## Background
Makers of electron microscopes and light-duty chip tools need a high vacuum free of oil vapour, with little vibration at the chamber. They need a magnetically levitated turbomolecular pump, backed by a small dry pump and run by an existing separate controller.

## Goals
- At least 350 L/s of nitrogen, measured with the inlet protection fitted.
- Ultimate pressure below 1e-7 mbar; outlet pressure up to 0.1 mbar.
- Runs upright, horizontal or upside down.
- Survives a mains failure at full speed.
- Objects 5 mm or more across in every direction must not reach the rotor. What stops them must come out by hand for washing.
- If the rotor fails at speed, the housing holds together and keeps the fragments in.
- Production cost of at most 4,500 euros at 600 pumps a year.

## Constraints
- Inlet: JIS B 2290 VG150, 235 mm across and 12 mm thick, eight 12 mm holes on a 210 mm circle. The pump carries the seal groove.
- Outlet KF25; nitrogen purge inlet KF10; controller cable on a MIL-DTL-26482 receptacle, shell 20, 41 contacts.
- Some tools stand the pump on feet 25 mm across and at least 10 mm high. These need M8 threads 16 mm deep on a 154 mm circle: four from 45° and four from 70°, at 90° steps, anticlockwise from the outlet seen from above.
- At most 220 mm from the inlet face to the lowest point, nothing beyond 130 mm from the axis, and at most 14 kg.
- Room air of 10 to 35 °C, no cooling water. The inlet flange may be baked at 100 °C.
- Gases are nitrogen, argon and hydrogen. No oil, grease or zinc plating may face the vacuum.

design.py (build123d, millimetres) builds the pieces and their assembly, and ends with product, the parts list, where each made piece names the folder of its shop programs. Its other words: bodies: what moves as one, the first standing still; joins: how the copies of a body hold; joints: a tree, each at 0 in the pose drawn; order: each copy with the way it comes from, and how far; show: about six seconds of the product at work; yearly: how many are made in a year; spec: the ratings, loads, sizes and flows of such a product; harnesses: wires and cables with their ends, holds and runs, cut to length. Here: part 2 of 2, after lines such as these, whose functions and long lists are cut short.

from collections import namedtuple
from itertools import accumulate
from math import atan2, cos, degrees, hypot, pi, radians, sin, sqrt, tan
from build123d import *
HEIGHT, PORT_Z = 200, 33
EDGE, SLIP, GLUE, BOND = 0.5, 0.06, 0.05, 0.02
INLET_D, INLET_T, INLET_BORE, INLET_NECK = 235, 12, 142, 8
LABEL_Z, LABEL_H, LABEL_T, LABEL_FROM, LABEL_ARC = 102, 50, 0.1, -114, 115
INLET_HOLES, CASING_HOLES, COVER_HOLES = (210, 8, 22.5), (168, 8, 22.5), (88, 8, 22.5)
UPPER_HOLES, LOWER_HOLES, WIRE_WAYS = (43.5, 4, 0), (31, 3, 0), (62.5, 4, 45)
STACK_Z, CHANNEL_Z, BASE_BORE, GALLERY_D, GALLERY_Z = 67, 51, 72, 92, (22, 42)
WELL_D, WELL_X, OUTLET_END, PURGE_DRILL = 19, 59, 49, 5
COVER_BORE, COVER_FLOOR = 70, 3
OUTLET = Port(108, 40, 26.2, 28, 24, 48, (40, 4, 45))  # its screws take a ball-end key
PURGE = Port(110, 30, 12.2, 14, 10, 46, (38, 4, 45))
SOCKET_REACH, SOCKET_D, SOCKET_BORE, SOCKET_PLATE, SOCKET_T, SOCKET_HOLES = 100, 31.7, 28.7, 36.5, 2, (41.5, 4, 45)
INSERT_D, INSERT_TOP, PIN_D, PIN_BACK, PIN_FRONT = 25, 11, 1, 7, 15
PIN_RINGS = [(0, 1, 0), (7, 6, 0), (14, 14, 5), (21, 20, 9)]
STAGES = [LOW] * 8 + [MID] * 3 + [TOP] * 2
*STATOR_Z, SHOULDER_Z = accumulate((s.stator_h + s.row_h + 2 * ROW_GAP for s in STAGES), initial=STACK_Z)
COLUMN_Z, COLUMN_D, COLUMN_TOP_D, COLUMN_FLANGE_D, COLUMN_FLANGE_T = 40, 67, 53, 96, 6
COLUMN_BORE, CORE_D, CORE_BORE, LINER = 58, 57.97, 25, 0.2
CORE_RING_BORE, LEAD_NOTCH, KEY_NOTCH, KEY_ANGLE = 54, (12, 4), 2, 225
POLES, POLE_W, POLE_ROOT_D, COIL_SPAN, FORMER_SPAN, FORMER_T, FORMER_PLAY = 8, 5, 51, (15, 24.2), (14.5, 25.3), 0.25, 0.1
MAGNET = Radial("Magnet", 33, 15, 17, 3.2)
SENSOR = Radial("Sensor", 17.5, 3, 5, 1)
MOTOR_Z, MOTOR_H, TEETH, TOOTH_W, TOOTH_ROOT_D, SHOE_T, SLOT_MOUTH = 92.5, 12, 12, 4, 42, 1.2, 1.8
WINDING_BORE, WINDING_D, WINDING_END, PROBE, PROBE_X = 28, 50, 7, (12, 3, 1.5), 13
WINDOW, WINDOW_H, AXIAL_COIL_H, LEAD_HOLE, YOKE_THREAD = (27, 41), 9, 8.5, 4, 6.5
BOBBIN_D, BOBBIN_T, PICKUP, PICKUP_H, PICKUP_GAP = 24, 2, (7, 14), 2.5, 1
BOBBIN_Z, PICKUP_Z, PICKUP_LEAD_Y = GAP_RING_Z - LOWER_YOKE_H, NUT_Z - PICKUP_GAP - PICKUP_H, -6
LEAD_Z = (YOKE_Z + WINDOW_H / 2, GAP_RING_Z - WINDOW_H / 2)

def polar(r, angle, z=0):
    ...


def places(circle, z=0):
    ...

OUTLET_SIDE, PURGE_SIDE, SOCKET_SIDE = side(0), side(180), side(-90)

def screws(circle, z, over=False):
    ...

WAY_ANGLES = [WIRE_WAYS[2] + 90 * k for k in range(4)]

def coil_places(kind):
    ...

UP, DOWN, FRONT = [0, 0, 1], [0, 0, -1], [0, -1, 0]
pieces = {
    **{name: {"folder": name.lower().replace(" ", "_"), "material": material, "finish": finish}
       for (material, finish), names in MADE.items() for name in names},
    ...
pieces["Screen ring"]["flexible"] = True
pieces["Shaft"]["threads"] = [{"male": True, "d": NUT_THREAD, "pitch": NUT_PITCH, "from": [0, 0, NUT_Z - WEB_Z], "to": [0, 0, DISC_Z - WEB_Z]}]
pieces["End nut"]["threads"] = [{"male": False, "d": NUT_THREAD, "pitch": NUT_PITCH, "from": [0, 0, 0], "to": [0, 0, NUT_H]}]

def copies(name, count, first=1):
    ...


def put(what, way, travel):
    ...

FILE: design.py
def core_steps(kind, k):
    """Each coil is lowered into the core's bore on its former and pushed outward onto its pole."""
    numbers = range(POLES * k + 1, POLES * (k + 1) + 1)
    former, coil, core = f"{kind.name} former", f"{kind.name} coil", f"{kind.name} core-{k + 1}"
    fit = [{"put": [f"@{coil}-{n}"], "path": [polar(-sum(COIL_SPAN) / 2, 360 * (n - 0.5) / POLES), [0, 0, 30]]} for n in numbers]
    return [*[wound(f"{coil}-{n}", f"{former}-{n}") for n in numbers], {"group": core, "steps": [{"put": [core]}, *fit]}]


def wound(coil, on, *more, group=None):
    return {"group": group or coil, "steps": [{"put": [on]}, {"put": [coil], "in_place": "wound"}, *more]}


def port_steps(name, port, flat, seal):
    """Screws that the clamp rim covers pass sideways under it."""
    way, names = flat.z_axis.direction, copies(f"{name} screw", 4)
    sideways = [{"put": [screw], "path": [way * 10.2, (flat * p).position - flat.position]} for screw, p in zip(names, screws(port.holes, 0))]
    return [put(seal, way, 20), put(f"{name} port-1", way, 20), *([put(names, way, 35)] if port.holes[0] > port.rim else sideways)]


def stage_steps(k):
    stage = STAGES[k]
    n = STAGES[:k].count(stage)
    return [*[put(f"{stage.name} stator-{2 * n + half + 1}", polar(1, 90 * (k % 2) + 180 * half), 100) for half in range(2)],
            put(f"{stage.name} spacer-{n + 1}", UP, HEIGHT - STATOR_Z[k])]


ABOVE_MAGNET = ["Magnet target-1", "Collar-1", "Sensor target-1", "Collar-2"]
BELOW_MAGNET = ["Collar-3", "Sensor target-2", "Collar-4", "Magnet target-2"]
ON_SHAFT = [*ABOVE_MAGNET, "Motor magnet-1", *BELOW_MAGNET]
IN_COLUMN = ["Magnet core-1", "Sensor ring-1", "Sensor core-1", "Motor ring-1", "Motor core-1",
             "Motor ring-2", "Sensor core-2", "Sensor ring-2", "Magnet core-2"]
COILS = [(kind.name, n + 1, n // POLES + 1) for kind in (MAGNET, SENSOR) for n in range(2 * POLES)]
LOCKED = [("End nut", 1, "Shaft-1"), ("Rotor bolt", 6, "Shaft-1"), ("Balance screw", 2, "Rotor-1"), ("Upper retainer screw", 4, "Column-1"),
          ("Upper yoke screw", 4, "Column-1"), ("Lower retainer screw", 3, "Upper yoke-1"), ("Lower yoke screw", 4, "Upper yoke-1")]

joins = [
    ["Casing tube-1", "Inlet flange-1", "weld"], ["Casing tube-1", "Foot flange-1", "weld"],  # TIG, from inside, through the wall
    ["Screen ring-1", "Inlet flange-1", "snap"], ["Label-1", "Casing tube-1", "glue"],
    *[[name, "Shaft-1", "glue"] for name in ON_SHAFT],  # slid on cold, with retaining compound
    ["End collar-1", "Shaft-1", "press"],  # shrunk on at 210 C, pressed against the stack
    ["Magnet sleeve-1", "Motor magnet-1", "press"],  # shrunk at 250 C onto the loose magnet, before that is glued
    ["Rotor-1", "Shaft-1", "press"],  # the rotor at -20 C, the shaft's head at 80 C
    *[[name, "Column-1", "glue"] for name in (*IN_COLUMN, "Potting-1")],
    *[[f"{kind} coil-{n}", f"{kind} former-{n}", "glue"] for kind, n, _ in COILS],
    *[[f"{kind} former-{n}", f"{kind} core-{k}", "glue"] for kind, n, k in COILS],
    *[[name, "Motor core-1", "glue"] for name in ("Motor winding-1", "Speed sensor-1", "Thermistor-1")],
    ["Axial coil-1", "Upper yoke-1", "glue"], ["Axial coil-2", "Lower yoke-1", "glue"],
    ["Lead bush-1", "Upper yoke-1", "glue"], ["Lead bush-2", "Lower yoke-1", "glue"],
    ["Axial sensor coil-1", "Sensor bobbin-1", "glue"], ["Sensor bobbin-1", "Lower yoke-1", "glue"],
    *[[copy, into, "glue"] for name, count, into in LOCKED for copy in copies(name, count)],  # thread lock, vacuum grade
]

order = [
    {"put": ["Base-1"]},
    *[step for kind in (MAGNET, SENSOR) for k in range(2) for step in core_steps(kind, k)],
    wound("Motor winding-1", "Motor core-1", put("Speed sensor-1", polar(1, WAY_ANGLES[0]), 25), put("Thermistor-1", polar(1, WAY_ANGLES[1]), 25),
          group="Motor core-1"),
    {"group": "column", "steps": [
        {"put": ["Column-1"]}, *[put("@" + name if "core" in name else name, DOWN, 110) for name in IN_COLUMN],
        {"put": ["Potting-1"], "in_place": "poured"},
        put("Upper touchdown bearing-1", UP, 15), put("Upper retainer-1", UP, 15), put(copies("Upper retainer screw", 4), UP, 15)]},
    put("@column", UP, 40), put(copies("Column screw", 6), UP, 110),
    {"group": "magnet", "steps": [{"put": ["Motor magnet-1"]}, put("Magnet sleeve-1", UP, 25)]},
    {"group": "rotor", "steps": [
        {"put": ["Shaft-1"]}, *[put(name, DOWN, 125) for name in (*ABOVE_MAGNET, "@magnet", *BELOW_MAGNET, "End collar-1")],
        # The targets are now ground on the shaft, true to its journals; that cut is listed in their own plans
        put("Rotor-1", UP, 110), put(copies("Rotor bolt", 6), UP, 40), put(copies("Balance screw", 2), UP, 10)]},
    put("@rotor", UP, 140),
    {"group": "upper magnet", "steps": [
        {"put": ["Upper yoke-1"]}, put("Axial coil-1", DOWN, 15), put("Lead bush-1", FRONT, 20),
        *[put(name, UP, 20) for name in copies("Lower touchdown bearing", 2)],
        put("Lower retainer-1", UP, 10), put(copies("Lower retainer screw", 3), UP, 10)]},
    put("@upper magnet", DOWN, 50), put(copies("Upper yoke screw", 4), DOWN, 50),
    put("Thrust disc-1", DOWN, 35), put("End nut-1", DOWN, 25), put("Gap ring-1", DOWN, 30),
    {"group": "lower magnet", "steps": [
        {"put": ["Sensor bobbin-1"]}, put("Axial sensor coil-1", UP, 10), put("Lower yoke-1", UP, 15), put("Axial coil-2", UP, 15),
        put("Lead bush-2", FRONT, 15)]},
    put("@lower magnet", DOWN, 25), put(copies("Lower yoke screw", 4), DOWN, 30),
    put("Port O-ring-2", FRONT, 20), put(["Connector shell-1", "Connector insert-1"], FRONT, 20), put(copies("Connector screw", 4), FRONT, 25),
    put("Cover O-ring-1", DOWN, 10), put("Cover-1", DOWN, 15), put(copies("Cover screw", 8), DOWN, 20), put("Earth screw-1", DOWN, 20),
    *port_steps("Outlet", OUTLET, OUTLET_SIDE, "Port O-ring-1"), *port_steps("Purge", PURGE, PURGE_SIDE, "Purge O-ring-1"),
    put("Casing O-ring-1", UP, 130),
    *[step for k in range(len(STAGES)) for step in stage_steps(k)],
    put("Stack O-ring-1", UP, 15),
    {"group": "casing", "steps": [{"put": ["Casing tube-1"]}, put("Inlet flange-1", UP, 10), put("Foot flange-1", DOWN, 10)]},
    put("@casing", UP, 135),
    *[{"put": [screw], "path": [[0, 0, 25], p]} for screw, p in zip(copies("Casing screw", 8), places(CASING_HOLES))],
    put("Screen-1", UP, 15), put("Screen ring-1", UP, 15), put("Label-1", polar(1, LABEL_FROM + LABEL_ARC / 2), 90),
]


# Leads, etched so that epoxy bonds to them. Each pair is tacked in its slot in the column, potted there, and led round the gallery.

DAB_Z, LANES = (109, 100, 91, 78, 62), ((1, 1), (-1, 1), (1, -1), (-1, -1), (0, -0.8))
LANE_SLACK, LANE_COLOURS, SLOT_COLOURS = (2.6, 2.6, 2, 2, 3.2), ("orange", "yellow", "violet", "green"), ("black", "brown", "grey", "blue")
GALLERY_RUN, TAIL, AXIAL_TAILS = 67, 115, (80, 85, 115)  # long enough to be soldered with the connector held outside
PINS = [(SOCKET_SIDE * Pos(*p)).position for circle in PIN_RINGS for p in places(circle, -PIN_BACK)]
OUTER_PINS = sorted(PINS[7:], key=lambda p: (atan2(p.Z - PORT_Z, p.X) + 0.2) % (2 * pi))
SLOT_PINS, AXIAL_PINS = (OUTER_PINS[:9], OUTER_PINS[9:18], PINS[:7], OUTER_PINS[24:]), OUTER_PINS[18:24]


def lead_end(copy, point, out):
    return {"on": copy, "by": "lead", "at": Vector(point), "out": out, "row": [1, 0, 0] if out is DOWN else Vector(UP).cross(Vector(out)), "pitch": 1.2}


def harness(name, after, ends, terminals, pins, gauge, amps, runs, holds=None, colours=("red", "black", "blue")):
    socket = {"on": "Connector insert-1", "by": "solder", "at": sum(pins, Vector()) / len(pins), "out": [0, 1, 0],
              "fitted_in_place": True, "pins": dict(enumerate(pins, 1))}
    wires = [[f"pin {PINS.index(pin) + 1}", terminal, f"socket.{n}", f"AWG{gauge} etched PTFE {colour}", amps]
             for n, terminal, pin, colour in zip((1, 2, 3), terminals, pins, colours)]
    return {"name": name, "after": after, "ends": {**ends, "socket": socket}, "holds": holds or {}, "runs": runs, "wires": wires}


def down_slot(k, lane, start, point):
    """The run from a point in the column to the connector, and its holds."""
    angle, (wall, depth) = WAY_ANGLES[k], LANES[lane]
    heights = [z for z in DAB_Z if z < point.Z - 6] if wall else [MOTOR_Z - 4, DAB_Z[-1]]
    backs = ["Column-1"] * len(heights) if wall else ["Motor core-1", "Magnet core-2"]
    holds = {f"dab {n}": {"by": "glue", "on": back, "at": Vector(polar(WIRE_WAYS[0] / 2 + depth, angle + 5 * wall, z)), "along": DOWN}
             for n, (z, back) in enumerate(zip(heights, backs))}
    lengths = [round((holds["dab 0"]["at"] - point).length + LANE_SLACK[lane], 1)] + [a - b for a, b in zip(heights, heights[1:])]
    turn, level = (90 - angle) % 360 - 180, GALLERY_Z[0] + 3 + 2.5 * lane
    run = [start, *[item for pair in zip(lengths, holds) for item in pair]]
    foot = polar(WIRE_WAYS[0] / 2, angle, COLUMN_Z)
    if k < 2:  # from the far side, by way of a dab on the gallery's wall
        holds["wall"] = {"by": "glue", "on": "Base-1", "at": polar(GALLERY_D / 2 - 1, 180 * k, level), "along": FRONT, "after": "Column screw-1"}
        run += [GALLERY_RUN - lane, foot, polar(BASE_BORE / 2 + 2, angle + turn / 15, min(level, PORT_Z - 3)), "wall", TAIL - 15, polar(GALLERY_D / 2 - 5, angle + 0.75 * turn, level)]
    else:
        run += [TAIL, foot, polar(GALLERY_D / 2 - 5, angle + turn / 2, level)]
    return [run + ["socket"]], holds


def pair_harness(k, lane):
    """Two neighbouring coils in series. The two sensors of a slot share the pin of their carrier."""
    kind, lower = (MAGNET, SENSOR)[lane % 2], lane > 1
    way = 1 if lower else -1  # the leads leave on the side toward the motor
    end_turn = way * ((kind.core_h + kind.build) / 2 + FORMER_PLAY + FORMER_T)
    ends = {}
    for letter, n, y in (("A", 2 * k + POLES * lower, 2), ("B", 2 * k + POLES * lower + 1, -2)):
        point = (coil_places(kind)[n] * Pos(COIL_SPAN[1], y, end_turn)).position
        ends[letter] = lead_end(f"{kind.name} coil-{n + 1}", point, polar(1, WAY_ANGLES[k] + 25 * y))
    fork = Vector(polar(CORE_RING_BORE / 2 + EDGE, WAY_ANGLES[k], MOTOR_Z - way * (kind.offset - (kind.core_h + LEAD_NOTCH[1]) / 2)))
    runs, holds = down_slot(k, lane, "fork", fork)
    pins = [SLOT_PINS[k][n] for n in ((0, 1), (4, 5), (2, 3), (4, 6))[lane]]
    gauge, amps = (26, 0.55) if kind is MAGNET else (30, 0.02)
    if kind is SENSOR:
        runs = [{"via": runs[0], "cover": "twisted"}]
    result = harness(f"{'Lower' if lower else 'Upper'} {kind.name.lower()} {k + 1}", "@Magnet core-2", ends, ["A.1", "B.1"], pins, gauge, amps,
                     [[letter, round((fork - point).length + 0.5, 1), "fork"] for letter in ends] + runs,
                     {"fork": {"at": fork, "along": polar(1, WAY_ANGLES[k])}, **holds}, (LANE_COLOURS[lane], SLOT_COLOURS[k]))
    result["wires"].append([result["name"] + " link", "A.2", "B.2", f"AWG{gauge} etched PTFE white", amps])
    return result


def motor_harness(k, name, r, z, gauge, amps):
    end, pins = lead_end(name + "-1", polar(r, WAY_ANGLES[k], MOTOR_Z + MOTOR_H / 2 + z), polar(1, WAY_ANGLES[k])), SLOT_PINS[k][7:]
    return harness(name, "@Magnet core-2", {"A": end}, ["A.1", "A.2", "A.3"], pins, gauge, amps, *down_slot(k, 4, "A", end["at"]))


def axial_harness(k, name, copy, point, out, amps, *via):
    return harness(name, "Lower yoke screw-1", {"A": lead_end(copy, point, out)}, ["A.1", "A.2"], AXIAL_PINS[2 * k:2 * k + 2], 26, amps,
                   [{"via": ["A", AXIAL_TAILS[k], *via, "socket"], "cover": "white sleeve"}])


COIL_Y, RISE_Y = LINER - WINDOW[1] / 2, -(CORE_D + BASE_BORE) / 4
harnesses = [
    *[pair_harness(k, lane) for k in range(4) for lane in range(4)],
    motor_harness(0, "Speed sensor", PROBE_X + PROBE[0], PROBE[2] / 2, 30, 0.01),
    motor_harness(1, "Thermistor", PROBE_X + PROBE[0], PROBE[2] / 2, 30, 0.01),
    motor_harness(3, "Motor winding", WINDING_D / 2, 2 * PROBE[2], 22, 1.5),
    axial_harness(0, "Upper axial magnet", "Axial coil-1", (0, COIL_Y, LEAD_Z[0]), FRONT, 0.8),
    axial_harness(1, "Lower axial magnet", "Axial coil-2", (0, COIL_Y, LEAD_Z[1]), FRONT, 0.8, (0, RISE_Y, GALLERY_Z[0])),
    axial_harness(2, "Axial sensor", "Axial sensor coil-1", (0, PICKUP_LEAD_Y, PICKUP_Z), DOWN, 0.02,
                  (0, -BOBBIN_D / 2, COVER_FLOOR + 2), (-4, RISE_Y + 4, COVER_FLOOR + 3), (-4, RISE_Y, GALLERY_Z[0])),
]

product = {
    "name": "Magnetically levitated turbomolecular pump",
    "yearly": 600,
    "pieces": pieces,
    "bodies": {"housing": ["Base-1"],
               "rotor": ["Shaft-1", "Rotor-1", "Thrust disc-1", "End nut-1", "End collar-1", "Magnet sleeve-1", *ON_SHAFT,
                         *copies("Rotor bolt", 6), *copies("Balance screw", 2)]},
    "joins": joins,
    "joints": [{"name": "spin", "type": "hinge", "on": "housing", "moves": "rotor", "at": [0, 0, MOTOR_Z], "axis": DOWN}],
    "harnesses": harnesses,
    "order": order,
    "show": [{"move": {"spin": 180}, "seconds": 2}, {"move": {"spin": 1440}, "seconds": 4, "steady": True}],
    "spec": {
        # 150 W is the controller's draw. At the air-cooled pump's limit, 0.13 mbar at the outlet, gas friction takes some 22 W and coils
        # and iron 10 W: in air of 40 C the housing reaches 65 C, the winding 75 C and the rotor, cooled by the gas it shears, 105 C.
        # Only the inlet flange is baked
        "size": [INLET_D, INLET_D, HEIGHT], "grams": 12000, "rpm": 48000, "watts": 150, "hot": {"Motor winding-1": 75}, "mbar": 7e-8, "bake_c": 120, "range_c": [0, 40],
        "vacuum": ["Inlet flange-1", "Casing tube-1", "Foot flange-1", "Base-1", "Cover-1", "Outlet port-1", "Purge port-1", "Connector shell-1", "Connector insert-1"],
        "meets": ["N2", "Ar", "H2"],
        "mates": [["Inlet flange-1", "JIS VG150 flange, PCD 210", [0, 0, HEIGHT], UP],
                  ["Outlet port-1", "KF25 flange", [OUTLET.reach, 0, PORT_Z], [1, 0, 0]],
                  ["Purge port-1", "KF10 flange", [-PURGE.reach, 0, PORT_Z], [-1, 0, 0]],
                  ["Connector shell-1", "MIL-DTL-26482 shell 20", [0, -SOCKET_REACH, PORT_Z], FRONT],
                  ["Base-1", "M8"]],
        # 1 bar is what the walls bear from outside; the gas inside is at 0.13 mbar or less
        "flows": [{"of": "nitrogen", "bar": 1, "in": [WELL_X, 0, SHOULDER_Z + 3], "out": [OUTLET.reach - 5, 0, PORT_Z]},
                  {"of": "nitrogen", "bar": 1, "in": [5 - PURGE.reach, 0, PORT_Z], "out": [OUTLET.reach - 5, 0, PORT_Z]}],
    },
}
